An operator of airports, shopping centres and warehouses runs its own cleaning fleet and pays for every repair. It needs a driverless floor scrubber that sweeps up litter, washes large hard floors and leaves them dry, mostly at night but also among the public. Staff must be able to stop it at once and to drive it by hand at walking pace. They empty it at floor drains. Wet floors, detergent and grit are its normal surroundings. It should be a mid-priced machine: fleet buyers compare offers, but downtime costs them more than a small saving.

The docking stations are already fixed. Each presents two flat charging contacts, 110 x 20 mm, centred 283 and 327 mm above the floor, with 44 V and 40 A. A 20 mm water nozzle stands 786 mm above the floor on the same centreline.

| Need | Target or limit |
|---|---|
| Volume | 300 a year |
| Length, width, height | at most 1,600, 1,300, 1,500 mm |
| Mass without water | at most 450 kg |
| Turning circle over everything | at most 2.4 m |
| Swept width; scrubbed width | at least 1,000; 700 mm |
| Clean water; dirty water | 140 L; 170 L |
| Litter held | at least 1 L |
| Travel speed | at least 1.2 m/s |
| Work on one charge | 4 h at a mean 1,600 W |
| Recharge | within 8 h |
| Ramp, tanks empty | 8 degrees |
| Sills crossed in transit | 20 mm |
| Stair edges | stops short, from full speed |
| Worn brushes and drying blades | changed by one person without tools |

# The design

**What the floor asks**

The worst weight is a machine refilled before it was drained: 400 kg that I allow for the machine, 140 kg of clean water and 170 kg of dirty, 710 kg in all. Ramps are climbed empty: 400 x 9.81 x sin 8° = 546 N, plus about 78 N of rolling drag, makes 624 N. Sills and stair edges set the ground clearance and the braking.

**Fitting a deck between the wheels**

The turning circle pushes me to a short wheelbase and a machine that pivots about its rear axle. I weigh two drives. Two driven rear wheels with a front castor put the grip on the heavy axle, but need two geared motors, two brakes and two large controllers. A 250 mm castor with 70 mm of trail also sweeps 195 mm about its swivel, and I have only 183 mm to the scrub deck. One steered and driven front wheel, with its axis through the tyre's centre, sweeps less than 175 mm, motor included, with its brake lever at rest. I take the tricycle: front wheel 250 mm, 615 mm ahead of two idle 274 mm rear wheels.

That leaves about 305 mm for the scrubbing head. Two disc brushes for a 700 mm path would each be at least 350 mm across, so they don't fit. Two 105 mm rollers, 800 mm long and 110 mm apart, fit in a deck 289 mm long. They turn against each other and throw litter over the rear one into a tray, so I need no separate sweeper. Two 330 mm side brushes lean 5° forward and, pressed down, bring litter in from about 1,100 mm.

**Drive and steering**

The ramp needs 624 N x 0.125 m = 78 N m. The bought wheel drive, 900 W through 26:1, gives 68 N m continuously and 170 N m at peak, so a ramp is a short overload. At 690°/s the wheel runs 1.5 m/s. The traction controller caps it at 1.2 m/s, because of stair edges.

For steering I assume 3,000 N on the front tyre. Turning it on the spot takes about 0.7 x 3,000 x 22 mm = 46 N m. A gearmotor of 24 N m drives a 57:15 chain and gives about 80 N m after losses. At the motor's 40 N m peak the chain pulls 40 / 0.0227 = 1,760 N, inside the 2,000 N its shaft may take. The motor plate slides in slots to tension the chain.

The steering shaft is S355, 35 mm across in two taper roller bearings, with a 16 mm bore for the wheel's leads. A full side slide of 2,100 N at the floor bends it with 655 N m where the 35 mm seat begins: 163 MPa. The fork has a single leg, so the wheel comes off sideways. The price is a harder-worked plate: at its top the leg is 15 mm thick and 88 mm wide beside the slot for the leads, and the same slide gives 2,100 N x 0.268 m + 3,000 N x 0.0595 m = 741 N m there, or 225 MPa of S355's 355 MPa yield. Fatigue at the weld there and at the shaft's shoulder must still be worked out.

**Frame and cleaning gear**

The frame is a 6 mm laser-cut plate on two 40 x 60 x 4 box rails, welded and powder coated. All 3,100 N of water in mid-span gives 3,100 x 0.615 / 4 = 477 N m, or 21 MPa in the two rails.

The deck is bent and welded from stainless 304, because it is always wet. Four parallel links carry it. Lifting 37 kg at a 150 mm run over a 50 mm lever takes 1,090 N, and about 1,190 N at the top, where the lever leans; the actuator gives 2,200 N. Its bolt sits in a slot, so the deck rides the floor on its own weight. Two 500 W motors turn the rollers at 900 rpm through 2:1 toothed belts, both on the left. On the right, behind a door held by a magnet, two knobs free the bearing plate and the rollers slide out. The tray leaves the same way. Each side brush sits on a hexagon and hangs on one 40 mm hand knob, which stays 14 mm off the floor with the brush pressed down.

The squeegee trails on an arm behind the rear axle. Two parallel links let it shift sideways in turns, a pin lets it roll 1.4° with the floor, and open slots let it break away from a snag. Lifted, its carrier meets two rubber buffers under the ends of the rails, which level it. Its rear blade spans about 1,020 mm, so it covers the 800 mm that the rollers wet. Lifting 17 kg takes less than 950 N of the 1,500 N available.

**Where 310 litres go**

Tanks side by side would move the load from one rear wheel to the other during a shift. I stack them: clean water on the frame, dirty water above. The price is a centre of gravity that rises as the machine works. The turbine's 17 kPa could hold up 1.7 m of water, and the suction hose peaks near 1.1 m. The same vacuum presses on the waste tank's roof with about 0.78 x 0.64 m x 17 kPa = 8.5 kN, so two hollow moulded pillars prop roof and floor apart.

At 300 a year I have the tanks, dome, lower body, lid and hatch rotationally moulded in HDPE, since the moulds are cheap and the shapes hollow. Open ABS covers and panels are vacuum formed. The turret, camera pods and docking recess need crisp detail and are injection moulded. Small plastic pieces such as the funnel and the board's cover are sintered in PA12, without tools. Most steel parts are laser-cut and bent, or turned.

**Power, sensing and lines**

A 36 V, 200 Ah lithium iron phosphate battery holds 7,200 Wh. It stands behind the rear axle, where there is room, and takes 70 x 9.81 x 157 / 615 = 175 N off the driven wheel. If the ramp shows too little grip, the battery must move forward.

A 3D lidar on the turret sees the hall, and a 2D lidar looks out over the bumper. Depth cameras and ultrasonic units cover what is close. Two drop sensors see the floor 784 mm ahead of the front wheel. The stop button drops the main contactor and a second relay, which together cut every drive, the pump and the valve. For driving by hand there is a hand wheel and a toggle sprung to off.

Heavy leads run low beside the clean tank. Leads to the dome pass its hinges in slack loops. Clean water falls through a cock and strainer under the frame plate, away from the electrics, then through valve and pump to a spray bar on the deck. A free hose loop takes up the deck's lift.

**Building and opening it**

The frame comes first, then the steering with its wheel, the bench-built deck, brush arms, squeegee arm and bumper. Clean tank, electrics, battery and turbine go in from above. The lower body drops over them, then the waste tank and the dome. Covers, wheels, brushes and squeegee come last. For service the dome swings up 49° on two 150 N gas springs, and the fuse box and main fuse block sit behind a hatch on the left.

**Check against the brief**

The stop at stair edges must be proven on a wet floor before the machine's release.

- Size: met; about 1,445 x 1,170 x 1,350 mm of 1,600 x 1,300 x 1,500 mm.
- Mass: not shown; 400 kg of 450 kg is an allowance until the parts are added up.
- Turning circle: met; the bumper's corner runs at 1.04 m, so 2.08 m of 2.4 m.
- Swept and scrubbed width: met; about 1,100 mm with the side brushes pressed down, and 800 mm, for 1,000 and 700 mm.
- Water: clean missed as drawn, dirty just met. The tanks hold 146 and 190 L, and their upper level switches act at 140 and 171 L. Level with its hole, at 665 mm, the clean tank's switch would act at only 135.5 L, and the hole can't go higher, because the tank's wall rounds off there. So I take a switch whose float swings up and acts 4.5 L / 0.379 m² = 12 mm above the hole. The clean water can't reach those 677 mm yet: the vent opens at 660 mm and, once covered, traps the air, near 135 L. It needs a riser inside, up to 686 mm. The dirty tank has the same switch; its spare litre must be confirmed on a moulding.
- Litter: met; 1.6 L for 1 L.
- Speed: met; 1.2 m/s, capped for stair edges. The drive itself could do 1.5 m/s.
- Working time: 7,200 / 1,600 = 4.5 h, met if the mean draw is 1,600 W; that draw is to be tested. Once the battery holds under 89 % of its 7,200 Wh, it must be replaced.
- Recharge: met; 200 / 40 = 5 h of 8 h, plus balancing.
- Dock: met; contacts sit at 283 and 327 mm, the filling flap at 786 mm.
- Ramp: the torque is there at peak only. Grip is to be tested, because the front wheel must carry about 1,040 N at a friction of 0.6.
- Sills: the clearance is met as drawn. Lifted side brushes clear 24 mm. If the squeegee could hang fully to one side, a rubber blade tip would be only about 12 mm up and drag, because roll takes 510 mm x sin 1.4° = 12 mm of its height. The two buffers stand 200 mm either side of the middle and leave 0.6 mm of play. With the squeegee swung 65 mm aside, that costs 0.6 x 510 / 135 = 2 mm, so the tip stays about 22 mm up. Worn tyres need a higher lift. From rest with full tanks, the step asks for 0.61 of the rear wheels' 3,965 N, or 2,400 N, and the drive gives 1,360 N; a run-up must be worked out, then tested.
- Stair edges: to be tested. From 1.5 m/s, with 0.1 s of delay, the full machine would have to brake at 1.8 m/s², which takes 158 of the 170 N m, and a wet floor may not give the grip. The cap at 1.2 m/s asks for only 1.2² / (2 x 0.664 m) = 1.1 m/s² and under 100 N m; a wet test at that speed then decides whether the rear wheels need brakes too, which the model doesn't have.
- Changes without tools: met for rollers, blades and side brushes. A socket screw under each side brush would need a key, so a hand knob holds it.
- Daily use: driving by hand at walking pace is met by the 1.2 m/s cap. The stopping distance before people, tipping in turns, the drain hose's reach to the floor and the wheel drive's sealing are still to be settled.
- Volume: the processes suit 300 a year. Price: not costed.

The waste tank's roof still sags under vacuum, by an estimated 7 mm, and the lid's seal gives only 3 mm, so it must be deeper, or the manhole's rim stiffer, before its test.

design.py (build123d, millimetres) builds the pieces and their assembly, and ends with product, the parts list, where each made piece names the folder of its shop programs. Part 1 of 7:

FILE: design.py
"""Driverless sweeper-scrubber-dryer: a tricycle with a steered drive wheel, two side brushes, a twin-roller deck and a vacuum squeegee.

x runs rearward from the rear axle, +y is the robot's right, z is up from the floor.
"""

import math
from functools import cache

from build123d import *


# ---- The skin: one full-cornered plan that flares toward the floor and closes to a dome
WIDEST_X, NOSE, TAIL, HALF_WIDTH = -330, 645, 722, 463
SPLIT_Z, DOME_HEIGHT = 660, 508
NOSE_FLARE, SIDE_FLARE = 0.028, 0.032  # mm outward for each mm below the split
NOSE_LEAN, TAIL_LEAN = 0.195, 0.05  # share of their length lost at the crown
NOSE_FULL, TAIL_FULL, SIDE_FULL = (7.5, 3.2), (7.5, 4.8), (2.9, 3.7)  # fullness at the split and at the crown; 2 is an ellipse
SIDE_TAPER, CROWN_FULL = 0.001, 2.85
SHELL_WALL, LID_WALL, COVER_WALL, PANEL_WALL, POD_WALL, COVER_GAP = 8, 5, 4, 3, 3, 0.3
DOME_EDGE, DOME_FILLET = 12, 5  # radii of its lower edge, outside and inside
BODY_EDGE, BODY_CORNER = (15, 14.3), 18  # radius of the lower body's edges and the depth of their centre; radius of its corners
# Two raised bands sweep up each flank: z, the x of their eight creases, and the height of each band
BAND_ROWS = [
    (110, (-560, -497, -422, -388, -305, -270, -215, -180), 10, 10),
    (205, (-557, -495, -408, -372, -297, -260, -195, -158), 10, 10),
    (300, (-549, -489, -385, -346, -275, -237, -158, -118), 10, 10),
    (390, (-537, -478, -352, -310, -225, -182, -72, -25), 10, 9),
    (480, (-521, -462, -307, -260, -148, -98, 50, 100), 10, 5),
    (570, (-500, -438, -252, -198, -25, 30, 150, 195), 10, 1),
    (620, (-486, -422, -218, -161, 41, 94, 182, 222), 10, 0),
    (670, (-470, -404, -180, -120, 110, 160, 205, 240), 10, 0),
]
DOME_CREASES = [(-0.2, 0.24), (-0.11, 0.27), (0.21, 0.45), (0.29, 0.45)]  # place along the tail's length at the split, and its gain to the crown
DOME_BAND, DOME_BAND_FADE = 7, 0.75
DOME_VENT = (73, 695)  # a small hole in the left flank
FASCIA_X, FASCIA_Z = -741, (225, 655)
BODY_FRONT_X, BODY_TAIL_Z, ARCH_R, COVER_END_X = -738, 172, 157, -87
BAY = [(-800, -390), (290, -390, 60), (362, -220, 200), (374, -70, 400), (374, 70, 400), (362, 220, 200), (290, 390, 60), (-800, 390)]
DOME_FLOOR = [(-935, -150, 300), (-880, -350, 130), (-790, -395, 100), (-600, -395, 100), (-400, -424, 100), (200, -424, 100), (280, -385, 100), (350, -250, 200)]  # left half
HATCH_X, HATCH_Z, HATCH_R, POCKET_Y, FINGER_X = -319, 397, 58, 425, -670
HATCH_BACK_Y = -POCKET_Y - 2.5  # on its studs' collars
HATCH_OPENING = (-692, -345, 442, 618, 15)  # x, z, corner
HATCH_STUDS = [(-712, 425), (-712, 634), (-365, 634), (-380, 425)]
GRIP_X, GRIP_Z = (-693, -570), 612
LATCH_AT, LATCH_TURN, LATCH_SCREW_X, KEEPER = (sum(GRIP_X) / 2, 437, 636), 12, 42, (30, 22, -4)  # keeper: length, width, its middle from the pivot
SIDE_COVER = [(-738, 300), (-738, 224), (-688, 224, 22), (-688, 177, 22), (-738, 177), (-738, 159), (-675, 159, 20), (-660, 153, 20), (-585, 153, 40), (-535, 132, 40), (-152, 132)]
LID = [(-232, -335), (-374, -337), (-527, -315), (-638, -250), (-702, -135), (-719, 0)]  # left half
LID_Z, LID_GAP, LID_POCKET = 1072, 2.5, (-530, 72, 82, 1122)  # pocket: x, length, width, floor
CONSOLE_X, CONSOLE_HALF, CONSOLE_LAP, CONSOLE_RISE, CONSOLE_GAP = (-228, 272), 270, 24, 10, 0.5
CONSOLE_SCREWS = [(-212, 258), (-60, 258), (90, 258), (259, 172)]
TURRET_X, TURRET_Z, TURRET_FLANGE, TURRET_HEIGHT, LIDAR_X = -98, 1184, (94, 132), 88, -104
TURRET_CONE = [(2, 113, 83), (12, 101, 80.5), (45, 88, 76.5), (TURRET_HEIGHT - 6, 77, 72), (TURRET_HEIGHT, 73, 70)]  # z, half width, half length
TURRET_HOLES = [(0, 6.6), (32, 14)]  # the lidar's screw and lead
TURRET_SCREWS = [(sx * 60, sy * 88) for sx in (-1, 1) for sy in (-1, 1)]
WHEEL_PADS, WHEEL_BUSH = ((60, 3), (80, -18)), 20  # diameter and flat face of the pads over and under the console
SCREEN_X, SCREEN_Z, SCREEN_SLOPE, SCREEN_SIZE = 128, 1160, 15, (158, 262)
STOP_AT, BUTTONS_AT, TOGGLE_AT = (-52, -190), [(62, -202), (124, -200)], (15, 202)
PANEL_TILT = 25
PANEL_FRONT = [(-404, 663), (-365, 752), (-313, 843), (-235, 946), (-155, 1029), (-85, 1093)]  # x, z on the flank
PANEL_TOP = [(-50, 1109), (20, 1105), (100, 1092), (185, 1062), (214, 1036), (198, 1006)]
PANEL_REAR = [(109, 944), (2, 855), (-103, 751), (-183, 663)]
PANEL_SCREWS = [(-380, 682), (-193, 682), (-219, 944), (-11, 867), (-52, 1098), (194, 1038)]
POD_AT, POD_SIZE, POD_Y, POD_EDGE = (-24, 975), (90, 142, 104), 468, 1.2  # half axes: to the front, to the rear, up and down
POD_EYE, POD_LOOK, POD_ROLL, POD_FLARE, POD_LEAD = (-36, 448, 990), (-0.6, 0.8, 0), 22, (20, 3, 22, 4), (20, 990)
CAMERA = (64, 26, 14)
TEARDROP = [(-68, -154, 106), (-68, 154, 106), (214, 58, 28), (214, -58, 28)]  # up from the flap, y
NOSE_WAIST_Z = 860
NOSE_OPENING = [(-74, 738, 25), (74, 738, 25), (74, 835, 20), (42, NOSE_WAIST_Z, 20), (42, 980, 8), (-42, 980, 8), (-42, NOSE_WAIST_Z, 20), (-74, 835, 20)]  # y, z
NOSE_EYES = [((-859, 0, 958), (-1, 0, 0), 28, (6, 6, 19, 2)), ((-918, 0, 878), (-1, 0, -1), 25, (6, 6, 64, 15))]  # place, look, half width, flare
BUMP_Z, BUMP_SIZE, BUMP_HEIGHT, FLAP_Z, FLAP_SIZE, FLAP_T = 892, (92, 66), 33, 786, (130, 72), 3
POD_BOSS_Y, SPIGOT_REACH = 94, 45
RECESS_Z, RECESS_SIZE, RECESS_BACK_X = 496, (252, 86), -912
STRIP_Z, STRIP_HEIGHT, STRIP_END_X, STRIP_LEAD_Y = 604, 26, -836, 380
PORT_Z, CONTACT_X, CONTACT_Z, CONTACT_PITCH, CONTACT_SIZE = 394, -984.5, 305, 44, (110, 20, 11)
CONTACT_SCREW_Y, CONTACT_THREAD, CONTACT_BLOCK, CONTACT_FEET, BLOCK_SCREWS = 35, 7, (112, 66, 15), [(-951, s * 11) for s in (-1, 1)], [(s * 11, 322) for s in (-1, 1)]
KEY_SLOT, FASCIA_SCREW, BRACKET_HOLES = (127, 263), (-767, 433), (-28, -47)
SONAR_FRONT, SONAR_CORNER, SONAR_SIDE, SONAR_PITCH = (192, 524), (-770, 523), (-277, 690), 26
HANDLE_FEET, HANDLE_HEIGHT, HANDLE_D, HANDLE_BEND, HANDLE_THREAD, HANDLE_SLEEVE = [(82, -300), (207, -300)], 42, 20, 30, 13, 8.5
HAND_WHEEL_AT, HAND_WHEEL_D, CRANK_R = (150, 203), 150, 62
DRAIN_SLOT, DRAIN_SLOT_WIDTH, DRAIN_INSET, CLIP_Z = ((314, 643), (314, 695), (280, 922)), 56, 34, 822
HINGE_X, HINGE_Y, LEAF_OFF, LEAF_LEAN, DOME_OPEN = 400, 90, 8, 4.07, 49
# Two gas springs of 150 N stand plumb on the rear rack's feet, so that the hinges load the tail walls in their plane.
# Shut, they leave 25 N to lift at the latch; open, they hold the dome with 1.5 times its moment
STAY_X, STAY_NOTCH = 100, (64, 205)  # the springs swing through notches in the lower body's top flange
STAY_ENDS, STAY_LENGTH, STAY_Y, STAY_EYE, STAY_OFF = ((STAY_X, 385), (STAY_X, 760)), 595, 398, 10, 15

# ---- Frame
DECKING_Z, DECKING_T = 295, 6
FLOOR_Z = DECKING_Z + DECKING_T
SEAT_T, BRACKET_T, TURRET_PLATE_T = 10, 5, 4
DECKING = [(-968, -110, 200), (-900, -370, 60), (-790, -452, 60), (-100, -452, 10), (-100, -360, 10), (295, -360, 40)]  # left half
RAIL, RAIL_Y, RAIL_X, CROSS_X = (40, 60, 4), 200, (-880, 290), (-750, -480, 0)
HANGER_Y, HANGER_T, LUG_Y, LUG_T, PIVOT_Z, LEVER = 350, 10, 130, 8, 222, 50
BUSH_GAP = 1.5  # from a lug's face to its link
FLOAT, TAKE_UP = 9, 6  # length of the slots that let deck and squeegee ride the floor, and of those that tension chain and belts
LINK_Y = LUG_Y + LUG_T + BUSH_GAP
BODY_SCREWS = [(x, s * 403) for x in (-670, -420, -130) for s in (-1, 1)]
COVER_SCREW_X, COVER_SCREW_Y, COVER_FLANGE_Y = (-700, -449, -112), 443, 431
CABLE_WAYS = [(x, s * y) for x, y in ((-540, 155), (-800, 250)) for s in (-1, 1)] + [(-915, 60)]
TAIL_WAY, OVERFLOW_WAY, FEED_AT, FEED_WAY = (277, 100), (-700, -162), (-110, 315), 44
LARGE_GROMMET, SMALL_GROMMET = 36, 22  # holes
STRAP_X, STRAP_SCREW_Y = -90, 403

# ---- Wheels and steering
REAR_D, REAR_WIDTH, REAR_Y, REAR_RIM_D, REAR_SECTORS = 274, 80, 435, 220, 5
FRONT_X, FRONT_D, FRONT_WIDTH, FRONT_RIM_D = -615, 250, 90, 190
FORK_Y, FORK_T, FORK_TOP_Z, DRIVE_PCD, RIM_PCD = 52, 15, 268, 134, 76
HOUSING_PCD, BEARING_Z, TAPER_WIDTH, SPROCKET_Z = 118, (330, 360), 18.25, 408
CHAIN_PITCH, CHAIN_LINKS, STEER_TEETH, SPROCKET_T = 9.525, 72, (57, 15), 5  # ISO 06B
BRIDGE_X, BRIDGE_Y, BRIDGE_Z, BRIDGE_T = (-845, -570), 107, 439, 5
GEARHEAD, GEARHEAD_SHAFT, STEER_MOTOR_PCD, PINION_HUB = (90, 68), (22, 40), 80, (34, 16)  # diameter and pilot; diameter and length
MOTOR_PLATE_T, MOTOR_PLATE_SCREWS, JACK_OFF, JACK_Z = 6, [(sx * 35, sy * 68) for sx in (-1, 1) for sy in (-1, 1)], 15, 10  # it slides under the bridge to tension the chain
GEARHEAD_Z = BRIDGE_Z - BRIDGE_T
LEAD_GUARD_Z, LEAD_GUARD_SCREWS = 257, [(s * 23, 32) for s in (-1, 1)]
BRIDGE_SCREWS = [(x, s * 128) for x in (-820, -590) for s in (-1, 1)]

# ---- Scrub deck
DECK_X, DECK_HALF_Y, HOOD_Z, HOOD_T, DECK_LIFT, DECK_DROP = (-432, -143), 403, 135, 3, 60, 10
DEFLECTOR, WING_Y, WING_Z, DECK_FOOT_Z = 26, 450, (45, 126), 18  # the hood's slanted rear corner turns the litter down into the tray
ROLLER_X, ROLLER_D, ROLLER_LENGTH = (-260, -370), 105, 800  # rear, front
BELT_PITCH, BELT_TEETH, PULLEY_TEETH, BELT_Y, PULLEY_END = 5, 81, (36, 18), 428, 24  # HTD 5M
LINK_RUN, LINK_WIDTH, DECK_PIVOT_X, ROCKER_TUBE = 150, 32, (-250, -45), 50
LINK_LENGTH, LINK_SLOPE = math.hypot(LINK_RUN, DECK_LIFT / 2), math.atan2(DECK_LIFT / 2, LINK_RUN)
SIDE_T, SIDE_TOP_Z, ROLLER_HOUSING_PCD, MOTOR_PCD = 5, 150, 52, 70
GUARD_X, GUARD_TOP_Z, GUARD_OFF, GUARD_T, GUARD_SCREWS = (-405, -225), 226, 45, 2, [(-315, 100), (-315, 190)]
STRIP_FOOT_Z, IDLER_Z, IDLER_KNOB_X, IDLER_DOWEL_X, CATCH_X = 109, 119, (-385, -245), (-410, -220), -175
TRAY_X, TRAY_Z, TRAY_T, RUNNER_T, SPRAY_X = (-203, -146.5), (20, 60, 100), 1.5, 2, -335  # z of floor, lip and back: it holds 1.6 L
DOOR_X, DOOR_Y, DOOR_Z, DOOR_T, DOOR_AXIS, DOOR_HINGE_Z = (-436, -141), 460, (40, 129), 2, (-430, 456), (62, 108)  # the skirts' carriers
SPRAY_HOLES = [80 * k for k in range(-4, 5)]
SPRAY_Y = (-340, 380)  # the bar's fed end runs on outboard of the pump, to give its hose a wide loop
ACTUATOR_SHUT, DECK_ANCHOR_X = 175, -55

# ---- Side brushes and bumper
BRUSH_AT, BRUSH_D, BRUSH_LEAN, BRUSH_MOTOR_PCD, BRUSH_SHAFT = (-612, 420, 96), 330, 5, 42, 12
BRUSH_PIVOT_X, BRUSH_BAR_Y, BRUSH_ANCHOR_X, BRUSH_LIFT, BRUSH_DROP, ARM_T = -490, (356, 454), -680, 12, 2, 4
BUMPER_X, BUMPER_Z, BUMPER_D, BUMPER_NOSE, BUMPER_CORNER = -1008, 141, 34, (1500, 8.5), (240, 71.5)  # radius and angle of each bend
BUMPER_END, BUMPER_STRAIGHT = 100, 54  # a straight between the bends for the bender's clamp
BUMPER_PLATE_Z, BUMPER_PLATE_T, BUMPER_WALL, SILL_T, BUMPER_END_X = 144, 5, 2, 20, -745
BUMPER_POSTS = [(x, s * y) for x, y in ((-890, 120), (-800, 330)) for s in (-1, 1)]
SILL_SCREWS = [(x, s * y) for x, y in ((-955, 90), (-905, 340), (-790, 425)) for s in (-1, 1)]
SCANNER_X, SWITCH_AT = -915, (-851.5, 250)
DROP_AT, DROP_EYE, DROP_DIP, DROP_TOE = (-875, 305), 80, 22, 14

# ---- Squeegee
REAR_ARC, FRONT_ARC = (356, 830, 35.8), (318, 935, 30.9)  # faces that carry the blades: x at the middle, radius, half angle
BLADE_HALF_ANGLE, BLADE_T, BLADE_HEIGHT, BEAM_Z, BEAM_T, BLADE_SCREW_Z = 37.9, 4, 58, 61, 8, 42
BLADE_SCREWS = [-0.93, -0.62, -0.31, 0, 0.31, 0.62, 0.93]  # shares of the half angle
CARRIER_Z = BEAM_Z + BEAM_T
SPIGOT_X, KNOB_AT, END_ROLLER_AT, CASTOR_AT, CASTOR_POST_X, CASTOR_D, CASTOR_FORK_T = 337, (329, 120), (226, 470), (380, 395), 310, 80, 2
CASTOR_SWIVEL = (77.3, 110)  # degrees inward and outward
ARM_PIVOT_X, ARM_ANCHOR_X, ARM_LIFT, ARM_DROP, SWING_AT, SWING, STOP_X = 60, 250, 11, 3, (85, 60), 25, 108
SWING_WIDTH, SWING_T, PIN_FOOT, PIN_PLAY = 40, 20, 4, 0.25
STOP_Y = SWING_AT[1] + (SWING_WIDTH / 2 + 8 + (STOP_X - SWING_AT[0]) * math.sin(math.radians(SWING))) / math.cos(math.radians(SWING))
ROLL_X, ROLL_Z, ROLL_STOP, ROLL_PLAY, JACK_AT = 262.5, 100, 30, 0.75, (315, 85)  # the beam rolls to follow the floor, and two screws set its pitch
ROLL = round(math.degrees(ROLL_PLAY / ROLL_STOP), 1)
BAND_POST, BAND_POST_AT, BAND_LATCH_AT = 20, 0.88, 0.785  # shares of the half angle
LEVEL_AT, LEVEL_PAD = (275, RAIL_Y, 118), 6  # two buffers under the rails level the lifted squeegee: x, y and z of their lower ends; rubber under the post

# ---- Tanks and electrics
TANK_HALF, TANK_JOINT_Z, TANK_TOP_Z = 375, 699, 1065
CLEAN_X, CLEAN_WALL, CLEAN_R, CLEAN_NOTCH = (-495, 40), 6, 20, (-34, -283)  # 146 L, of which 140 to its upper switch; the waste tank's sump hangs in the notch
WASTE_X, WASTE_SHOULDER_Z, WASTE_TOP, WASTE_WALL, WASTE_R = (-788, 73), 905, (-708, 320), 9, 45  # 190 L, of which 171 to its switch
RIB, FLOOR_RIBS, TOP_RIBS = (50, 32, 14), ((-620, -440, -260, -80), 590), ((-620,), 510)  # width, depth, radius; x and length
PILLAR_X, PILLAR = (-530, -170), (110, 40, 20)  # two hollow pillars prop roof and floor apart at the manhole, against the turbine's 17 kPa: length, width, radius into the baffle
BAFFLE = (PILLAR_X[1], -5, 70)  # a deep rib in the roof between inlet and outlet: x from and to, depth
RIDGE = (40, 28, 8)  # width, height and root radius of the clean tank's ridges, on which the floor ribs nest with 5 all round
TANK_STOP, TANK_PLAY, TANK_PAD = (60, 42), 5, (50, 20, 7)  # width, height; room for the moulding's 1 % and for warmth; the foam that takes it up
MANHOLE, SUMP, CAP_AT, CAP_HOLE = (-365, 220, 380, 60), (13, -330, 660, 76), (-405, 535), 108  # x, length, width, corner; x, y, floor, diameter; x, z
SUCTION_AT, ELBOW, WASTE_LEVEL, BASKET = (-200, 140), (72, 40, 30), (-120, 999), (130, 90)  # x, y; reach, rise, radius; y, z; diameter, depth
FILLER_AT, VENT_AT, CLEAN_LEVELS = (0, 650), (-110, 660), [(-170, 345), (110, 665)]  # y, z
FUNNEL_X, FUNNEL_Z, FUNNEL_D, FUNNEL_WALL, FUNNEL_SCREWS = -880, (728, 692, 662), 72, 2.5, [(s * 18, 708) for s in (-1, 1)]  # z of its mouth, neck and outlet
LARGE_HOSE, FILLER_HOSE, FEED_HOSE, SMALL_HOSE = (38, 46, 30), (32, 39, 28), (19, 25, 22), (12, 16, 11)  # bore, outside, length on its tail
WATER_UNITS = {"Strainer": (170, 315, 73, 56), "Solution valve": (-155, 270, 30, 44), "Pump": (-300, 270, 30, 150)}  # under the decking, away from the electrics: x, y, depth of the tails, length
COCK_X, WATER_SCREW_PITCH = -62, 74
DRIP_X, DRIP_HALF, DRIP_T, DRIP_LIPS, DRIP_SCREWS = (-797, -490), 380, 1.5, (12, 20), [(FLOOR_RIBS[0][0], s * 150) for s in (-1, 1)]  # lips at the sides and in front
FRONT_RACK, REAR_RACK, RACK_T, RACK_FOOT = ((-725, -505), 291, TANK_JOINT_Z - DRIP_T), ((60, 270), 306, 680), 6, 46  # x from and to, half width, top
STAY_BRACKETS = ((FLOOR_Z + RACK_T, -1, 22, 72.5, 80.5), (SPLIT_Z + SHELL_WALL, 1, 45, 18.5, 27))  # on rack and dome: z, the foot inboard or outboard, its screws' x and y, its reach
BATTERY_X, BATTERY_HALF, BATTERY_HEIGHT, BATTERY_SOCKET, TURBINE_AT, TURBINE_PCD = (55, 260), 270, 345, (274, -200, 570), (165, 110), 160
BATTERY_SCREWS = [(x, s * 283) for x in (90, 225) for s in (-1, 1)]
RACK_UNITS = {  # side, outside or inside the leg, x from its middle, z, width, height, depth
    "Contactor": (-1, 1, -78, 630, 60, 70, 75), "Steering fuse": (-1, 1, -30, 630, 24, 60, 40), "Stop relay": (-1, 1, 10, 630, 44, 70, 50), "Safety relay": (-1, 1, 72, 630, 68, 80, 70),
    "Isolator": (-1, 1, -72, 520, 50, 60, 62), "Main fuse": (-1, 1, -12, 520, 56, 80, 38), "Fuse box": (-1, 1, 62, 520, 80, 80, 36),
    "Traction controller": (-1, -1, 0, 590, 170, 130, 62), "Steering controller": (-1, -1, 0, 430, 80, 110, 42), "Charge relay": (-1, -1, -78, 430, 50, 60, 50),
    "Computer": (1, 1, -14, 595, 170, 140, 68), "Cleaning controller": (1, -1, 0, 602, 180, 130, 58), "Converter": (1, -1, -12, 462, 150, 80, 45),
}
RACK_WAY = (85, 400)  # x from the middle, z
BOARD, BOARD_Z, BOARD_HOLES = (100, 70, 1.6), 405, [(sx * 45, sy * 30) for sx in (-1, 1) for sy in (-1, 1)]
BOARD_COVER, BOARD_COVER_SCREWS = (56, -38, 41, 46, 2), [(s * 35, 48) for s in (-1, 1)]  # half length, lower and upper edge, depth, wall

UP, DOWN, FORE, AFT, RIGHT, LEFT = (0, 0, 1), (0, 0, -1), (-1, 0, 0), (1, 0, 0), (0, 1, 0), (0, -1, 0)
SIDES = (-1, 1)
ON_BASE = (Align.CENTER, Align.CENTER, Align.MIN)


# ======== Sketches and features that many pieces share
def at(x, y, z, way=UP, along=None):
    """A place whose z points along way."""
    way = Vector(way).normalized()
    along = Vector(along or (RIGHT if abs(way.X) > 0.8 else AFT))
    return Plane((x, y, z), along - way * along.dot(way), way).location


def upright(x, y, z, t, side):
    """The place of a plate that stands lengthwise, from y to y + t out on that side."""
    return at(x, y + t if side > 0 else -y, z, LEFT)


def lengthwise(y=0):
    """A plane for sketches in x and z."""
    return Plane.XZ.offset(-y)


def polar(diameter, count, start=0):
    return [(diameter / 2 * math.cos(a), diameter / 2 * math.sin(a)) for a in (math.radians(start + 360 * k / count) for k in range(count))]


def both_halves(half):
    return half + [(p[0], -p[1], *p[2:]) for p in reversed(half) if p[1]]


def rounded_path(points, radii, closed=False):
    """The lines and arcs of a polyline with rounded corners."""
    edges, ends = [], []
    for k, (p, r) in enumerate(zip(points, radii)):
        if not r:
            ends.append((p, p))
            continue
        a, b = (points[k - 1] - p).normalized(), (points[(k + 1) % len(points)] - p).normalized()
        half = math.acos(a.dot(b)) / 2
        ends.append((p + a * (r / math.tan(half)), p + b * (r / math.tan(half))))
        edges.append(Edge.make_three_point_arc(ends[-1][0], p + (a + b).normalized() * (r / math.sin(half) - r), ends[-1][1]))
    pairs = zip(ends, ends[1:] + ends[:1] * closed)
    return Wire(edges + [Edge.make_line(a[1], b[0]) for a, b in pairs if (a[1] - b[0]).length > 1e-6])


def outline(points, plane=Plane.XY):
    """A face from corners (x, y) or (x, y, radius), looking along the plane's normal."""
    face = Face(rounded_path([Vector(p[0], p[1]) for p in points], [p[2] if len(p) > 2 else 0 for p in points], True))
    return plane.location * (face if face.normal_at().Z > 0 else -face)


def oblong(x0, x1, y0, y1, r=0, plane=Plane.XY):
    return outline([(x0, y0, r), (x1, y0, r), (x1, y1, r), (x0, y1, r)], plane)


def stadium(length, width, place=Location()):
    return place * oblong(-length / 2, length / 2, -width / 2, width / 2, width / 2)


def slots(points, width, length, angle, t, z=0):
    """Cuts slots that let a screw or pin move by that length, at that angle to x."""
    extrude([stadium(length + width, width, Pos(x, y, z - 1) * Rot(0, 0, angle)) for x, y in points], t + 2, mode=Mode.SUBTRACT)


def disc(diameter, place=Location()):
    return place * Face(Wire.make_circle(diameter / 2))


def bent_section(points, t, plane, r=None):
    """The section of sheet t thick, bent along a middle line with inside radius r."""
    line, r, sides = [Vector(*p) for p in points], r or t, {1: [], -1: []}
    for k, p in enumerate(line):
        a = (p - line[k - 1] if k else line[1] - p).normalized()
        b = (line[k + 1] - p).normalized() if k < len(line) - 1 else a
        across, turn = Vector(-a.Y - b.Y, a.X + b.X) / (1 + a.dot(b)), a.cross(b).Z
        for side in sides:
            q = p + across * (side * t / 2)
            sides[side].append((q.X, q.Y, 0 if abs(turn) < 1e-9 else r if turn * side > 0 else r + t))
    return outline(sides[1] + sides[-1][::-1], plane)


def holes(places, diameter, depth, above=1):
    """Cuts holes in the part being built, down from each place or point."""
    with Locations(*[(p if isinstance(p, Location) else Pos(*p)) * Pos(0, 0, -depth) for p in places]):
        Cylinder(diameter / 2, depth + above, align=ON_BASE, mode=Mode.SUBTRACT)


def through(points, diameter, t, z=0):
    holes([(x, y, z + t) for x, y in points], diameter, t + 1)


def turn(profile, mode=Mode.ADD):
    """Revolves (radius, z) corners about z in the part being built."""
    revolve(outline(profile, Plane.XZ), Axis.Z, mode=mode)


def ring(inner, outer, z0, z1, mode=Mode.ADD):
    turn([(inner / 2, z0), (outer / 2, z0), (outer / 2, z1), (inner / 2, z1)], mode)


def block(x0, x1, y0, y1, z0, z1):
    return Solid.make_box(x1 - x0, y1 - y0, z1 - z0, Plane((x0, y0, z0)))


def pocket(face, depth, floor_r):
    """A cutter that stands on a floor with rounded edges."""
    cutter = Solid.extrude(face, face.normal_at() * depth)
    return cutter.fillet(floor_r, cutter.faces().sort_by_distance(face.center())[0].edges())


def drafted(face, height):
    """A solid that widens from the face by a mould's draft."""
    return Solid.extrude_taper(face, face.normal_at() * height, -1)


def blend(share):
    share = min(max(share, 0), 1)
    return share**3 * (10 - 15 * share + 6 * share**2)


# ======== The skin
def outside(x, y, z, dome):
    """Negative inside the dome's or the lower body's skin, positive outside it."""
    t, below = ((z - SPLIT_Z) / DOME_HEIGHT, 0) if dome else (0, SPLIT_Z - z)
    reach, ends = (NOSE * (1 - NOSE_LEAN * t) + NOSE_FLARE * below, NOSE_FULL) if x < WIDEST_X else (TAIL * (1 - TAIL_LEAN * t), TAIL_FULL)
    along = (abs(x - WIDEST_X) / reach) ** (ends[0] + (ends[1] - ends[0]) * t)
    across = (abs(y) / (HALF_WIDTH + SIDE_FLARE * below)) ** (SIDE_FULL[0] + (SIDE_FULL[1] - SIDE_FULL[0]) * t + SIDE_TAPER * (x - WIDEST_X))
    return along + across + max(t, 0) ** CROWN_FULL - 1


def gradient(p, dome):
    return [(outside(*(c + 0.05 * (i == k) for i, c in enumerate(p)), dome) - outside(*(c - 0.05 * (i == k) for i, c in enumerate(p)), dome)) / 0.1 for k in range(3)]


def depth_under_skin(p, dome):
    depth = 0
    for _ in range(3):
        g = gradient(p, dome)
        step = outside(*p, dome) / math.hypot(*g)
        p, depth = [c - step * d / math.hypot(*g) for c, d in zip(p, g)], depth - step
    return depth


def skin_point(start, way, wall=0, dome=True):
    """Where a line from inside meets the skin, wall under it (over it, if negative)."""
    along = lambda s: [c + s * d for c, d in zip(start, way)]
    near, far = 0, 800
    for _ in range(26):
        s = (near + far) / 2
        near, far = (s, far) if outside(*along(s), dome) < 0 else (near, s)
    for _ in range(4 if wall else 0):
        g = gradient(along(s), dome)
        s += (depth_under_skin(along(s), dome) - wall) * math.hypot(*g) / sum(a * b for a, b in zip(g, way))
    return Vector(*along(s))


def spline(points):
    return Edge.make_spline(points, parameters=list(range(len(points))))


def patches(points, span):
    """One smooth curve through the points, as edges of span steps each."""
    curve = spline(points).geom_adaptor()
    return [Edge.make_spline(points[k:k + span + 1], [Vector(curve.DN(i, 1)) for i in (k, k + span)], parameters=list(range(span + 1)), scale=False) for k in range(0, len(points) - 1, span)]


def skin_section(z, creases, rises, wall, dome):
    """The outline at height z, with its bands raised between the creases."""
    centre = (WIDEST_X, 0, z)
    half = skin_point(centre, RIGHT, 0, dome).Y
    flank = lambda x, rise: skin_point((x, 0, z), RIGHT, wall, dome) + Vector(0, rise)
    mirrored = lambda points: [Vector(p.X, -p.Y, p.Z) for p in points]
    ends = []
    for way, x in ((-1, creases[0]), (1, creases[-1])):
        reach, end = abs(skin_point(centre, (way, 0, 0), 0, dome).X - WIDEST_X), flank(x, 0)
        sweep = math.atan2(end.Y / half, way * (end.X - WIDEST_X) / reach)
        rays = [Vector(way * reach * math.cos(sweep * k / 18), half * math.sin(sweep * k / 18)).normalized() for k in range(18)]
        points = [skin_point(centre, tuple(ray), wall, dome) for ray in rays] + [end]
        ends.append(patches((mirrored(points[:0:-1]) + points)[::-way], 4))
    runs = [[flank(a + (b - a) * k / 4, p + (q - p) * k / 4) for k in range(5)] for a, b, p, q in zip(creases, creases[1:], rises, rises[1:])]
    return Wire([*ends[0], *[spline(run) for run in runs], *ends[1], *[spline(mirrored(run[::-1])) for run in runs[::-1]]])


def dome_band(z):
    return DOME_BAND * (1 - blend((z - SPLIT_Z) / DOME_HEIGHT / DOME_BAND_FADE))


@cache
def dome_form(wall=0):
    """The dome as a solid, wall under its skin; its crown is left flat where the lid and console lie."""
    sections, foot, crown = [], SPLIT_Z + max(wall, 0), SPLIT_Z + DOME_HEIGHT - 8 - wall
    for k in range(19):
        z = foot + (crown - foot) * math.sin(math.radians(4.4 * k)) / math.sin(math.radians(4.4 * 18))
        reach = skin_point((WIDEST_X, 0, z), AFT, wall).X - WIDEST_X
        creases = [WIDEST_X + reach * (a + b * math.sin(math.pi / 2 * (z - SPLIT_Z) / DOME_HEIGHT)) for a, b in DOME_CREASES]
        sections.append(skin_section(z, creases, (0, dome_band(z), dome_band(z), 0), wall, True))
    return Solid.make_loft(sections)


@cache
def body_form(wall=0):
    """The lower body, fascia and side covers as one solid, wall under their skin."""
    return Solid.make_loft([skin_section(z, creases, (0, a, a, 0, 0, b, b, 0), wall, False) for z, creases, a, b in BAND_ROWS])


def on_skin(start, way, dome=True, band=False, along=None):
    """The place on the skin where a line from inside comes out, with z along the normal."""
    p = skin_point(start, way, 0, dome)
    normal = Vector(*gradient(tuple(p), dome)).normalized()
    if band:
        normal -= Vector(0, 0, abs(normal.Y) * (dome_band(p.Z + 0.5) - dome_band(p.Z - 0.5)))
        p += Vector(0, math.copysign(dome_band(p.Z), p.Y))
    return at(*p, normal, along)


def on_flank(x, z, side, dome=True, along=None):
    return on_skin((x, 0, z), (0, side, 0), dome, dome, along)


def on_nose(y, z, dome=True):
    return on_skin((WIDEST_X, y, z), FORE, dome)


def on_crown(x, y):
    return on_skin((x, y, 800), UP)


def out(place, distance):
    return place * Pos(0, 0, distance)


def slab(rows, down, span):
    """A solid under the smooth surface through rows of points, with flat ends."""
    def flattened(row):
        across = (row[-1] - row[0]).cross(down).normalized()
        return [p - across * (p - row[0]).dot(across) for p in row]

    rows = [flattened(rows[0]), *rows[1:-1], flattened(rows[-1])]
    wires = [Wire([*patches(row, span), *Wire.make_polygon([row[-1], row[-1] + down, row[0] + down, row[0]], close=False).edges()]) for row in rows]
    return Solid.make_loft(wires)


def steps(a, b, count):
    return [a + (b - a) * k / count for k in range(count + 1)]


# ======== Dome and what it carries
def lid_outline(grow=0):
    points = [Vector(x, y) for x, y in both_halves(LID)]
    face = Face(Wire([Edge.make_spline(points), Edge.make_line(points[-1], points[0])]))
    face = face.fillet_2d(16, face.vertices())
    face = Face(face.outer_wire().offset_2d(grow)) if grow else face
    return face if face.normal_at().Z > 0 else -face


def console_outline(inset=0, front=CONSOLE_X[0]):
    half, rear = CONSOLE_HALF - inset, CONSOLE_X[1] - inset
    return outline([(front, -half, 6), (rear, -half, 110 - inset), (rear, half, 110 - inset), (front, half, 6)])


@cache
def top_opening():
    face = lid_outline(LID_GAP).fuse(console_outline(CONSOLE_LAP, -300)).clean().faces()[0]
    return face if face.normal_at().Z > 0 else -face


def dome_floor():
    return outline(both_halves(DOME_FLOOR), Plane.XY.offset(SPLIT_Z - 1))


def nose_opening():
    return outline(NOSE_OPENING, Plane.YZ.offset(-1000))


def drain_slot():
    """It runs down across the split, so that the whole hose can be drawn out."""
    face = Face(Wire.make_polygon(DRAIN_SLOT, close=False).offset_2d(DRAIN_SLOT_WIDTH / 2))
    return lengthwise(-250).location * (face if face.normal_at().Z > 0 else -face)


def drain_gap(z):
    """Where the slot crosses the flanges of the split."""
    x, half = DRAIN_SLOT[0][0], DRAIN_SLOT_WIDTH / 2
    return oblong(x - half, x + half, -440, -240, 7, Plane.XY.offset(z))


def keeper_outline(grow=0):
    length, width, y = KEEPER
    return oblong(-length / 2 - grow, length / 2 + grow, y - width / 2 - grow, y + width / 2 + grow, 6 + grow)


def keeper_slot():
    return Pos(*LATCH_AT[:2], SPLIT_Z - 1) * keeper_outline()


def sonar_eyes(place):
    return [place * Pos(s * SONAR_PITCH / 2, 0) for s in SIDES]


def hinge_leaf_places(dome):
    """On the hinges' axis, with x along the leaf and y away from the wall."""
    up = Vector(-math.sin(math.radians(LEAF_LEAN)), 0, math.cos(math.radians(LEAF_LEAN)))
    return [at(HINGE_X, s * HINGE_Y, SPLIT_Z, RIGHT if dome else LEFT, up if dome else DOWN) for s in SIDES]


LEAF_SCREWS = [at(26, -LEAF_OFF, s * 20, RIGHT) for s in SIDES]


def hinge_screw_places(dome):
    return [leaf * screw for leaf in hinge_leaf_places(dome) for screw in LEAF_SCREWS]


def stay_brackets(dome):
    """The middle of each bracket's leg, with y along its foot."""
    z, way, *_ = STAY_BRACKETS[dome]
    return [Pos(STAY_ENDS[dome][0], s * (STAY_Y + STAY_OFF + BRACKET_T / 2), z) * Rot(0, 0, 90 - 90 * s * way) for s in SIDES]


def stay_screw_places(dome):
    _, _, x, y, _ = STAY_BRACKETS[dome]
    return [bracket * Pos(s * x, y) for bracket in stay_brackets(dome) for s in SIDES]


def stay_notches():
    return [oblong(*STAY_NOTCH, *sorted((s * TANK_HALF, s * (STAY_Y + STAY_OFF))), 7, Plane.XY.offset(SPLIT_Z)) for s in SIDES]


def stay_seats():
    """The dome's brackets are screwed from under its floor."""
    return [at(p.position.X, p.position.Y, SPLIT_Z, DOWN) for p in stay_screw_places(True)]


def tee_nut_places(dome):
    """On the far side of the wall from each screw of the hinges."""
    return [at(*skin_point(tuple(out(p, -40).position), tuple(Plane(p).z_dir), SHELL_WALL + 0.2, dome), -Plane(p).z_dir) for p in hinge_screw_places(dome)]


TEE_NUT = ((3, -7.5), (3.7, -7.5), (4.02, -7), (4.02, 0), (8, 0), (8, 1.5), (3, 1.5))


def clip_screw_places():
    return [on_skin((x, 0, CLIP_Z), LEFT) for x in (232, 252)]


@cache
def dome_holes():
    """Diameter and places of the holes drilled in the dome."""
    return {
        3.3: [on_flank(x, z, s) for x, z in PANEL_SCREWS for s in SIDES] + [on_crown(x, s * y) for x, y in CONSOLE_SCREWS for s in SIDES] + clip_screw_places() + [on_flank(*DOME_VENT, -1)],
        6.6: stay_seats(),
        8: hinge_screw_places(True),
        9: [on_crown(*foot) for foot in HANDLE_FEET],
        14: [on_flank(*POD_LEAD, s) for s in SIDES],
        9.5: [flap_place() * Pos(0, s * POD_BOSS_Y, -1) for s in SIDES],
        21: [eye for s in SIDES for eye in sonar_eyes(on_flank(*SONAR_SIDE, s))],
    }


@cache
def dome_moulding(wall=0):
    form = dome_form(wall)
    return form.fillet(DOME_FILLET if wall else DOME_EDGE, form.faces().sort_by(Axis.Z)[0].edges())


@cache
def make_dome():
    with BuildPart() as dome:
        add(dome_moulding())
        add(dome_moulding(SHELL_WALL), mode=Mode.SUBTRACT)
        extrude(dome_floor(), SHELL_WALL + 2, mode=Mode.SUBTRACT)
        extrude(Pos(0, 0, 1000) * top_opening(), 200, mode=Mode.SUBTRACT)
        extrude(nose_opening(), 180, mode=Mode.SUBTRACT)
        extrude(drain_slot(), 200, mode=Mode.SUBTRACT)
        extrude(keeper_slot(), SHELL_WALL + 2, mode=Mode.SUBTRACT)
        for diameter, places in dome_holes().items():
            holes(places, diameter, SHELL_WALL + 3, 3)
    return dome.part


@cache
def lid_form(wall=0):
    x, length, width, floor = LID_POCKET
    crown = slab([[out(on_crown(u, v), -wall).position for v in steps(-350, 350, 28)] for u in steps(-735, -215, 22)], Vector(0, 0, -220), 7)
    with BuildPart() as form:
        extrude(Pos(0, 0, LID_Z + wall) * lid_outline(-wall), 120)
        add(crown, mode=Mode.INTERSECT)
        add(pocket(oblong(x - length / 2 - wall, x + length / 2 + wall, -width / 2 - wall, width / 2 + wall, 9 + wall, Plane.XY.offset(floor - wall)), 90, 6 + wall), mode=Mode.SUBTRACT)
    return form.part


def lid_vent():
    return at(-600, 0, LID_Z, DOWN)


@cache
def make_lid():
    with BuildPart() as lid:
        add(lid_form())
        add(lid_form(LID_WALL), mode=Mode.SUBTRACT)
        holes([lid_vent()], 4, LID_WALL + 1)
    return lid.part


def console_height(x, y):
    """The console lies on the dome at its rim, and rises to flat seats for the screen and the turret."""
    z = skin_point((x, y, 800), UP, -CONSOLE_GAP - COVER_WALL).Z
    z += CONSOLE_RISE * blend((1 - ((abs(x - 15) / 245) ** 3.5 + (abs(y) / 256) ** 3.5) ** (1 / 3.5)) / 0.16)
    beyond = math.hypot(max(abs(x - SCREEN_X) - SCREEN_SIZE[0] / 2, 0), max(abs(y) - SCREEN_SIZE[1] / 2, 0))
    z += (SCREEN_Z - (x - SCREEN_X) * math.tan(math.radians(SCREEN_SLOPE)) - z) * blend(1 - beyond / 48)
    beyond = (math.hypot((x - TURRET_X) / TURRET_FLANGE[0], y / TURRET_FLANGE[1]) - 1) * TURRET_FLANGE[0]
    return z + (TURRET_Z - z) * blend(1 - beyond / 42)


@cache
def on_console(x, y):
    z = console_height(x, y)
    return at(x, y, z, (z - console_height(x + 0.1, y), z - console_height(x, y + 0.1), 0.1))


@cache
def console_form(wall=0):
    return slab([[out(on_console(x, y), -wall).position for y in steps(-288, 288, 48)] for x in steps(-242, 286, 44)], Vector(0, 0, -260), 4)


def hand_wheel_place():
    seat = Plane(on_console(*HAND_WHEEL_AT))
    return at(*seat.origin, seat.z_dir, RIGHT)


def screen_place():
    return Pos(SCREEN_X, 0, SCREEN_Z) * Rot(0, SCREEN_SLOPE, 0)


def screen_opening():
    return Pos(SCREEN_X, 0, 1080) * oblong(-71, 71, -123, 123, 8)


def console_holes():
    return {
        4.5: [out(on_crown(x, s * y), COVER_WALL) for x, y in CONSOLE_SCREWS for s in SIDES] + [at(TURRET_X + x, y, TURRET_Z) for x, y in TURRET_SCREWS],
        12.2: [on_console(*TOGGLE_AT)],
        19.2: [on_console(*p) for p in BUTTONS_AT],
        WHEEL_BUSH + 0.2: [hand_wheel_place()],
        22.3: [on_console(*STOP_AT)],  # the standard 22 mm control hole
        24: [at(TURRET_X, 0, TURRET_Z)],  # the lidar's lead
    }


@cache
def make_console():
    with BuildPart() as console:
        extrude(Pos(0, 0, 950) * console_outline(), 260)
        add(console_form(), mode=Mode.INTERSECT)
        add(console_form(COVER_WALL), mode=Mode.SUBTRACT)
        extrude(screen_opening(), 130, mode=Mode.SUBTRACT)
        for diameter, places in console_holes().items():
            holes(places, diameter, COVER_WALL + 3, 3)
    return console.part


def ellipses(rows, ruled=False):
    """A loft through ellipses given as (plane, half length, half width)."""
    return Solid.make_loft([Wire([plane.location * Edge.make_ellipse(a, b)]) for plane, a, b in rows], ruled)


def turret_form(wall=0):
    return ellipses([(Plane((0, 0, z - wall), RIGHT, UP), a - 0.9 * wall, b - 0.9 * wall) for z, a, b in TURRET_CONE])


@cache
def make_turret():
    with BuildPart() as turret:
        with BuildSketch():
            Ellipse(*TURRET_FLANGE)
        extrude(amount=POD_WALL)
        add(turret_form())
        with BuildSketch(Plane.XY.offset(TURRET_HEIGHT)):  # a low guard behind the lidar
            SlotArc(CenterArc((LIDAR_X - TURRET_X, 0), 62, -55, 110), 4)
        extrude(amount=7, taper=4)
        add(turret_form(POD_WALL), mode=Mode.SUBTRACT)
        through(TURRET_SCREWS, 4.5, POD_WALL)
        for x, diameter in TURRET_HOLES:
            through([(LIDAR_X - TURRET_X + x, 0)], diameter, POD_WALL, TURRET_HEIGHT - POD_WALL)
    return turret.part


@cache
def make_turret_plate():
    with BuildPart() as plate:
        extrude(oblong(-68, 68, -96, 96, 8), TURRET_PLATE_T)
        through(TURRET_SCREWS, 4, TURRET_PLATE_T)
        through([(0, 0)], 40, TURRET_PLATE_T)
    return plate.part


def panel_plane(side):
    """Each side panel is formed and trimmed along this plane's normal."""
    tilt = math.radians(PANEL_TILT)
    return Plane((0, 0, SPLIT_Z), AFT, (0, side * math.cos(tilt), math.sin(tilt)))

@cache
def panel_form(side, height):
    """What lies under a surface that far over the dome's flank."""
    rays = [(0, side * math.cos(a), math.sin(a)) for a in steps(math.radians(-2), math.radians(60), 30)]
    rows = [[out(on_skin((x, 0, SPLIT_Z), ray, band=True), height).position for ray in rays] for x in steps(-430, 245, 24)]
    return slab(rows, panel_plane(side).z_dir * -330, 10)


@cache
def panel_outline(side):
    plane = panel_plane(side)
    points = [plane.to_local_coords(on_flank(x, z, side).position) for x, z in PANEL_FRONT + PANEL_TOP + PANEL_REAR]
    points = [Vector(p.X, p.Y) for p in points]
    face = Face(Wire([Edge.make_spline(points), Edge.make_line(points[-1], points[0])]))
    return face if face.normal_at().Z > 0 else -face


def panel_holes(side):
    local = panel_plane(side).location.inverse()
    sizes = {4.5: [on_flank(x, z, side) for x, z in PANEL_SCREWS], 14: [on_flank(*POD_LEAD, side)], 18: sonar_eyes(on_flank(*SONAR_SIDE, side))}
    return {diameter: [local * place for place in places] for diameter, places in sizes.items()}


@cache
def make_side_panel(side):
    local = panel_plane(side).location.inverse()
    with BuildPart() as panel:
        extrude(Pos(0, 0, 300) * panel_outline(side), 300)
        add(local * panel_form(side, COVER_GAP + PANEL_WALL), mode=Mode.INTERSECT)
        add(local * panel_form(side, COVER_GAP), mode=Mode.SUBTRACT)
        for diameter, places in panel_holes(side).items():
            holes(places, diameter, 2, 6)
    return panel.part


def side_eye(side):
    look = Vector(POD_LOOK[0], side * POD_LOOK[1], 0)
    along = Vector(-POD_LOOK[1], side * POD_LOOK[0], 0) * math.sin(math.radians(POD_ROLL)) + Vector(UP) * math.cos(math.radians(POD_ROLL))
    return at(POD_EYE[0], side * POD_EYE[1], POD_EYE[2], look, along)


def funnel(half, flare, wall=0):
    """What a camera looks through, or the outside of its wall; flare is the angle of each of its four sides."""
    def rim(z):
        grow = [(wall + z * math.sin(a)) / math.cos(a) for a in map(math.radians, flare)]
        return oblong(-half - grow[0], half + grow[1], -11 - grow[2], 11 + grow[3], 3 + wall, Plane.XY.offset(z)).outer_wire()

    return Solid.make_loft([rim(0), rim(60)], True)


def pod_point(u, v):
    """A point of the flank's x and z, from shares of the pod's half axes, which lean with its camera."""
    (x, z), (front, rear, tall), lean = POD_AT, POD_SIZE, math.radians(POD_ROLL)
    a, b = u * (front + rear + (rear - front) * math.tanh(2 * u)) / 2, v * tall
    return x + a * math.cos(lean) - b * math.sin(lean), z + a * math.sin(lean) + b * math.cos(lean)


@cache
def pod_skin(u, v):
    """The pod swells from the panel to a flat crown."""
    p = out(on_flank(*pod_point(u, v), 1), COVER_GAP + PANEL_WALL + POD_EDGE).position
    return side_eye(1).inverse() * Pos(p + Vector(0, (POD_Y - p.Y) * blend((1 - math.hypot(u, v)) / 0.74)))


@cache
def pod_form(wall=0):
    """The right pod as a solid, wall under its skin, with z along its camera's look."""
    def point(u, v):
        p, a, b = (pod_skin(*q).position for q in ((u, v), (u + 0.001, v), (u, v + 0.001)))
        return p - (b - p).cross(a - p).normalized() * wall

    inward = Plane(side_eye(1).inverse() * at(0, 0, 0, LEFT)).z_dir
    return slab([[point(u, v) for v in steps(-0.98, 0.98, 20)] for u in steps(-0.98, 0.98, 20)], inward * 150, 5).cut(funnel(27, POD_FLARE, wall))


def pod_seat(height=0):
    return side_eye(1).inverse() * panel_form(1, COVER_GAP + PANEL_WALL + 0.1 + height)


def pod_foot(share=0.9):
    return Face(Wire([Edge.make_spline([Vector(p.X, p.Y, -170) for p in (pod_skin(*q).position for q in polar(2 * share, 16))], periodic=True)]))


@cache
def make_camera_pod(side):
    if side < 0:
        return mirror(make_camera_pod(1), Plane.XZ)
    with BuildPart() as pod:
        extrude(pod_foot(), 240, dir=UP)
        add(pod_form(), mode=Mode.INTERSECT)
        add(pod_form(POD_WALL), mode=Mode.SUBTRACT)
        add(pod_seat(), mode=Mode.SUBTRACT)
    return pod.part


def nose_eyes():
    return [at(*p, look, RIGHT) for p, look, _, _ in NOSE_EYES]


def flap_place():
    return on_skin((WIDEST_X, 0, FLAP_Z), FORE, along=UP)


def pod_bosses():
    """The inner ends of the front pod's two bosses, in the flap's frame."""
    return [at(0, s * POD_BOSS_Y, -SHELL_WALL - 2.5, DOWN) for s in SIDES]


@cache
def nose_form(wall=0):
    """The front pod as a solid, wall under its skin, in the flap's frame: x up the nose."""
    rise = lambda y, z: COVER_GAP + POD_WALL - wall + BUMP_HEIGHT * max(1 - math.hypot(y / BUMP_SIZE[0], (z - BUMP_Z) / BUMP_SIZE[1]) ** 2.3, 0) ** 2
    local = flap_place().inverse()
    with BuildPart() as form:
        add(slab([[(local * out(on_nose(y, z), rise(y, z))).position for y in steps(-154, 154, 28)] for z in steps(700, 1000, 32)], Vector(0, 0, -110), 4))
        for eye, (_, _, half, flare) in zip(nose_eyes(), NOSE_EYES):
            add(local * eye * funnel(half, flare, wall), mode=Mode.SUBTRACT)
        for length, width, depth in ((FLAP_SIZE[0] + 1, FLAP_SIZE[1] + 1, 0.5), (FLAP_SIZE[0] - 14, FLAP_SIZE[1] - 14, 12)):  # the flap's seat and the cup behind it
            add(drafted(stadium(length + 2 * wall, width + 2 * wall, at(0, 0, -depth - wall, UP, RIGHT)), depth + wall + 5), mode=Mode.SUBTRACT)
        add(drafted(disc(25 + 2 * wall, Pos(0, 0, -SPIGOT_REACH)), SPIGOT_REACH), mode=Mode.SUBTRACT)  # spigot for the filling hose
    return form.part


@cache
def make_front_pod():
    with BuildPart() as pod:
        extrude(outline(TEARDROP, Plane.XY.offset(-70)), 120)
        add(nose_form(), mode=Mode.INTERSECT)
        add(nose_form(POD_WALL), mode=Mode.SUBTRACT)
        add([drafted(disc(8.4, Pos(boss.position)), SHELL_WALL + 2.5) for boss in pod_bosses()])
        holes(pod_bosses(), 3.4, 9.5)
    return pod.part


@cache
def make_fill_flap():
    with BuildPart() as flap:
        extrude(stadium(*FLAP_SIZE), FLAP_T)
        with BuildSketch():  # the dock's nozzle pushes through the slits
            SlotOverall(104, 2)
            SlotOverall(48, 2, rotation=90)
        extrude(amount=FLAP_T, mode=Mode.SUBTRACT)
    return flap.part


def handle_path():
    feet = [out(on_crown(*foot), 0.05) for foot in HANDLE_FEET]
    return [feet[0].position, out(feet[0], HANDLE_HEIGHT).position, out(feet[1], HANDLE_HEIGHT).position, feet[1].position]


@cache
def make_handle():
    points = handle_path()
    with BuildPart() as handle:
        sweep(disc(HANDLE_D, at(*points[0], points[1] - points[0])), rounded_path(points, (0, HANDLE_BEND, HANDLE_BEND, 0)))
        holes([at(*points[0], points[0] - points[1]), at(*points[3], points[3] - points[2])], 6, HANDLE_THREAD)
    return handle.part


HAND_WHEEL = [(6, 0.5), (6.5, 0), (19, 0), (20, 1), (20, 11), (HAND_WHEEL_D / 2 - 24, 18), (HAND_WHEEL_D / 2 - 2, 18), (HAND_WHEEL_D / 2, 20), (HAND_WHEEL_D / 2, 32), (HAND_WHEEL_D / 2 - 2, 34), (6, 34)]


@cache
def make_hand_wheel():
    with BuildPart() as wheel:
        turn(HAND_WHEEL)
        through([(CRANK_R, 0)], 8, 16, 18)
        holes([at(-20, 0, 6, FORE)], 5, 16)
    return wheel.part


@cache
def make_wheel_pad(under):
    """The two pads fit the console's curve, and spread a pull on the crank over it: 150 N give 30 MPa in the sheet."""
    (diameter, z), local = WHEEL_PADS[under], hand_wheel_place().inverse()
    with BuildPart() as pad:
        ring(WHEEL_BUSH + 0.4, diameter, *((z, 0) if under else (-14, z)))
        add(local * console_form(COVER_WALL + 0.05 if under else -0.1), mode=Mode.INTERSECT if under else Mode.SUBTRACT)
    return pad.part


def drain_line(z):
    """The middle of the drain hose where it stands in its slot."""
    (x0, z0), (x1, z1) = DRAIN_SLOT[1:]
    x = x0 + (x1 - x0) * (z - z0) / (z1 - z0)
    return skin_point((x, 0, z), LEFT) + Vector(0, DRAIN_INSET)


def clip_place():
    return at(*drain_line(CLIP_Z), drain_line(CLIP_Z + 20) - drain_line(CLIP_Z - 20))


@cache
def make_hose_clip():
    place = clip_place()
    with BuildPart() as clip:
        add(block(222, place.position.X - 8, -470, -320, CLIP_Z - 14, CLIP_Z + 14))
        add(dome_form(-3.1), mode=Mode.INTERSECT)
        add(dome_form(-0.1), mode=Mode.SUBTRACT)
        add(place * block(-24, -8, -70, 0, -11, 11).intersect(place.inverse() * dome_form(-2))[0])
        add(place * Solid.make_cylinder(26.5, 27, Plane.XY.offset(-13.5)))
        holes([out(place, 25)], 47, 50)
        extrude(place * outline([(0, 0), (-4, -45), (45, -45), (45, 4)], Plane.XY.offset(-20)), 40, mode=Mode.SUBTRACT)  # the hose's cuff is pulled out here
        holes(clip_screw_places(), 4.5, 1, 6)
    return clip.part


@cache
def make_hinge_leaf():
    """One leaf of a butt hinge, about z."""
    with BuildPart() as leaf:
        extrude(oblong(7, 38, -30, 30, 4, lengthwise(3 - LEAF_OFF)), 3)
        add(block(0, 12, -LEAF_OFF, 3 - LEAF_OFF, 0.1, 30))
        add(Pos(0, 0, 0.1) * Solid.make_cylinder(6, 29.9))
        holes([out(p, 3) for p in LEAF_SCREWS], 6.6, 4)
    return leaf.part


@cache
def make_stay_bracket(dome):
    z, _, x, y, reach = STAY_BRACKETS[dome]
    pin, half = STAY_ENDS[dome][1] - z, x + 10
    with BuildPart() as bracket:
        extrude(outline([(-half, -1), (half, -1), (half, 14), (11, pin + 11, 10), (-11, pin + 11, 10), (-half, 14)], lengthwise(reach + 1)), reach + 5)
        extrude(bent_section([(0, pin + 20), (0, BRACKET_T / 2), (reach, BRACKET_T / 2)], BRACKET_T, Plane.YZ.offset(-half - 1)), 2 * half + 2, mode=Mode.INTERSECT)
        through([(s * x, y) for s in SIDES], 6 if dome else 6.6, BRACKET_T)
        holes([at(0, BRACKET_T / 2, pin, RIGHT)], 6, BRACKET_T + 1)
    return bracket.part


STAY_COLLAR = STAY_OFF - STAY_EYE / 2 - 0.2
STAY_PIN = [(3.3, 0), (9, 0), (9, STAY_COLLAR), (4.98, STAY_COLLAR), (4.98, STAY_COLLAR + STAY_EYE - 0.1), (4.48, STAY_COLLAR + STAY_EYE + 0.4), (3.3, STAY_COLLAR + STAY_EYE + 0.4)]
STAY_SHUT = math.dist(*STAY_ENDS)


@cache
def make_stay(tube):
    """The tube or the rod of a gas spring, from its eye along z; the pin lies along y."""
    with BuildPart() as stay:
        extrude(outline([(-10, -10, 9.5), (10, -10, 9.5), (10, 8), (4, 25), (-4, 25), (-10, 8)], lengthwise(STAY_EYE / 2)), STAY_EYE)
        turn([(0, 24), (11, 24, 4), (11, 327, 2), (5.1, 327), (5.1, 30), (0, 30)] if tube else [(0, 20), (7, 20), (7, 24), (5, 24), (5, 322), (0, 322)])
        holes([at(0, STAY_EYE / 2, 0, RIGHT)], 10.1, STAY_EYE + 1)
    return stay.part


KEEPER_Z = SPLIT_Z + SHELL_WALL - LATCH_AT[2]


@cache
def make_keeper():
    with BuildPart() as keeper:
        extrude(keeper_outline(0.02), -SHELL_WALL)
        extrude(keeper_outline(3), 1.5)
        extrude(Pos(0, 0, 2) * keeper_outline(-1.5), -SHELL_WALL - 3, mode=Mode.SUBTRACT)
    return keeper.part


def latch_screws():
    return [at(LATCH_AT[0] + s * LATCH_SCREW_X, POCKET_Y, LATCH_AT[2], RIGHT) for s in SIDES]
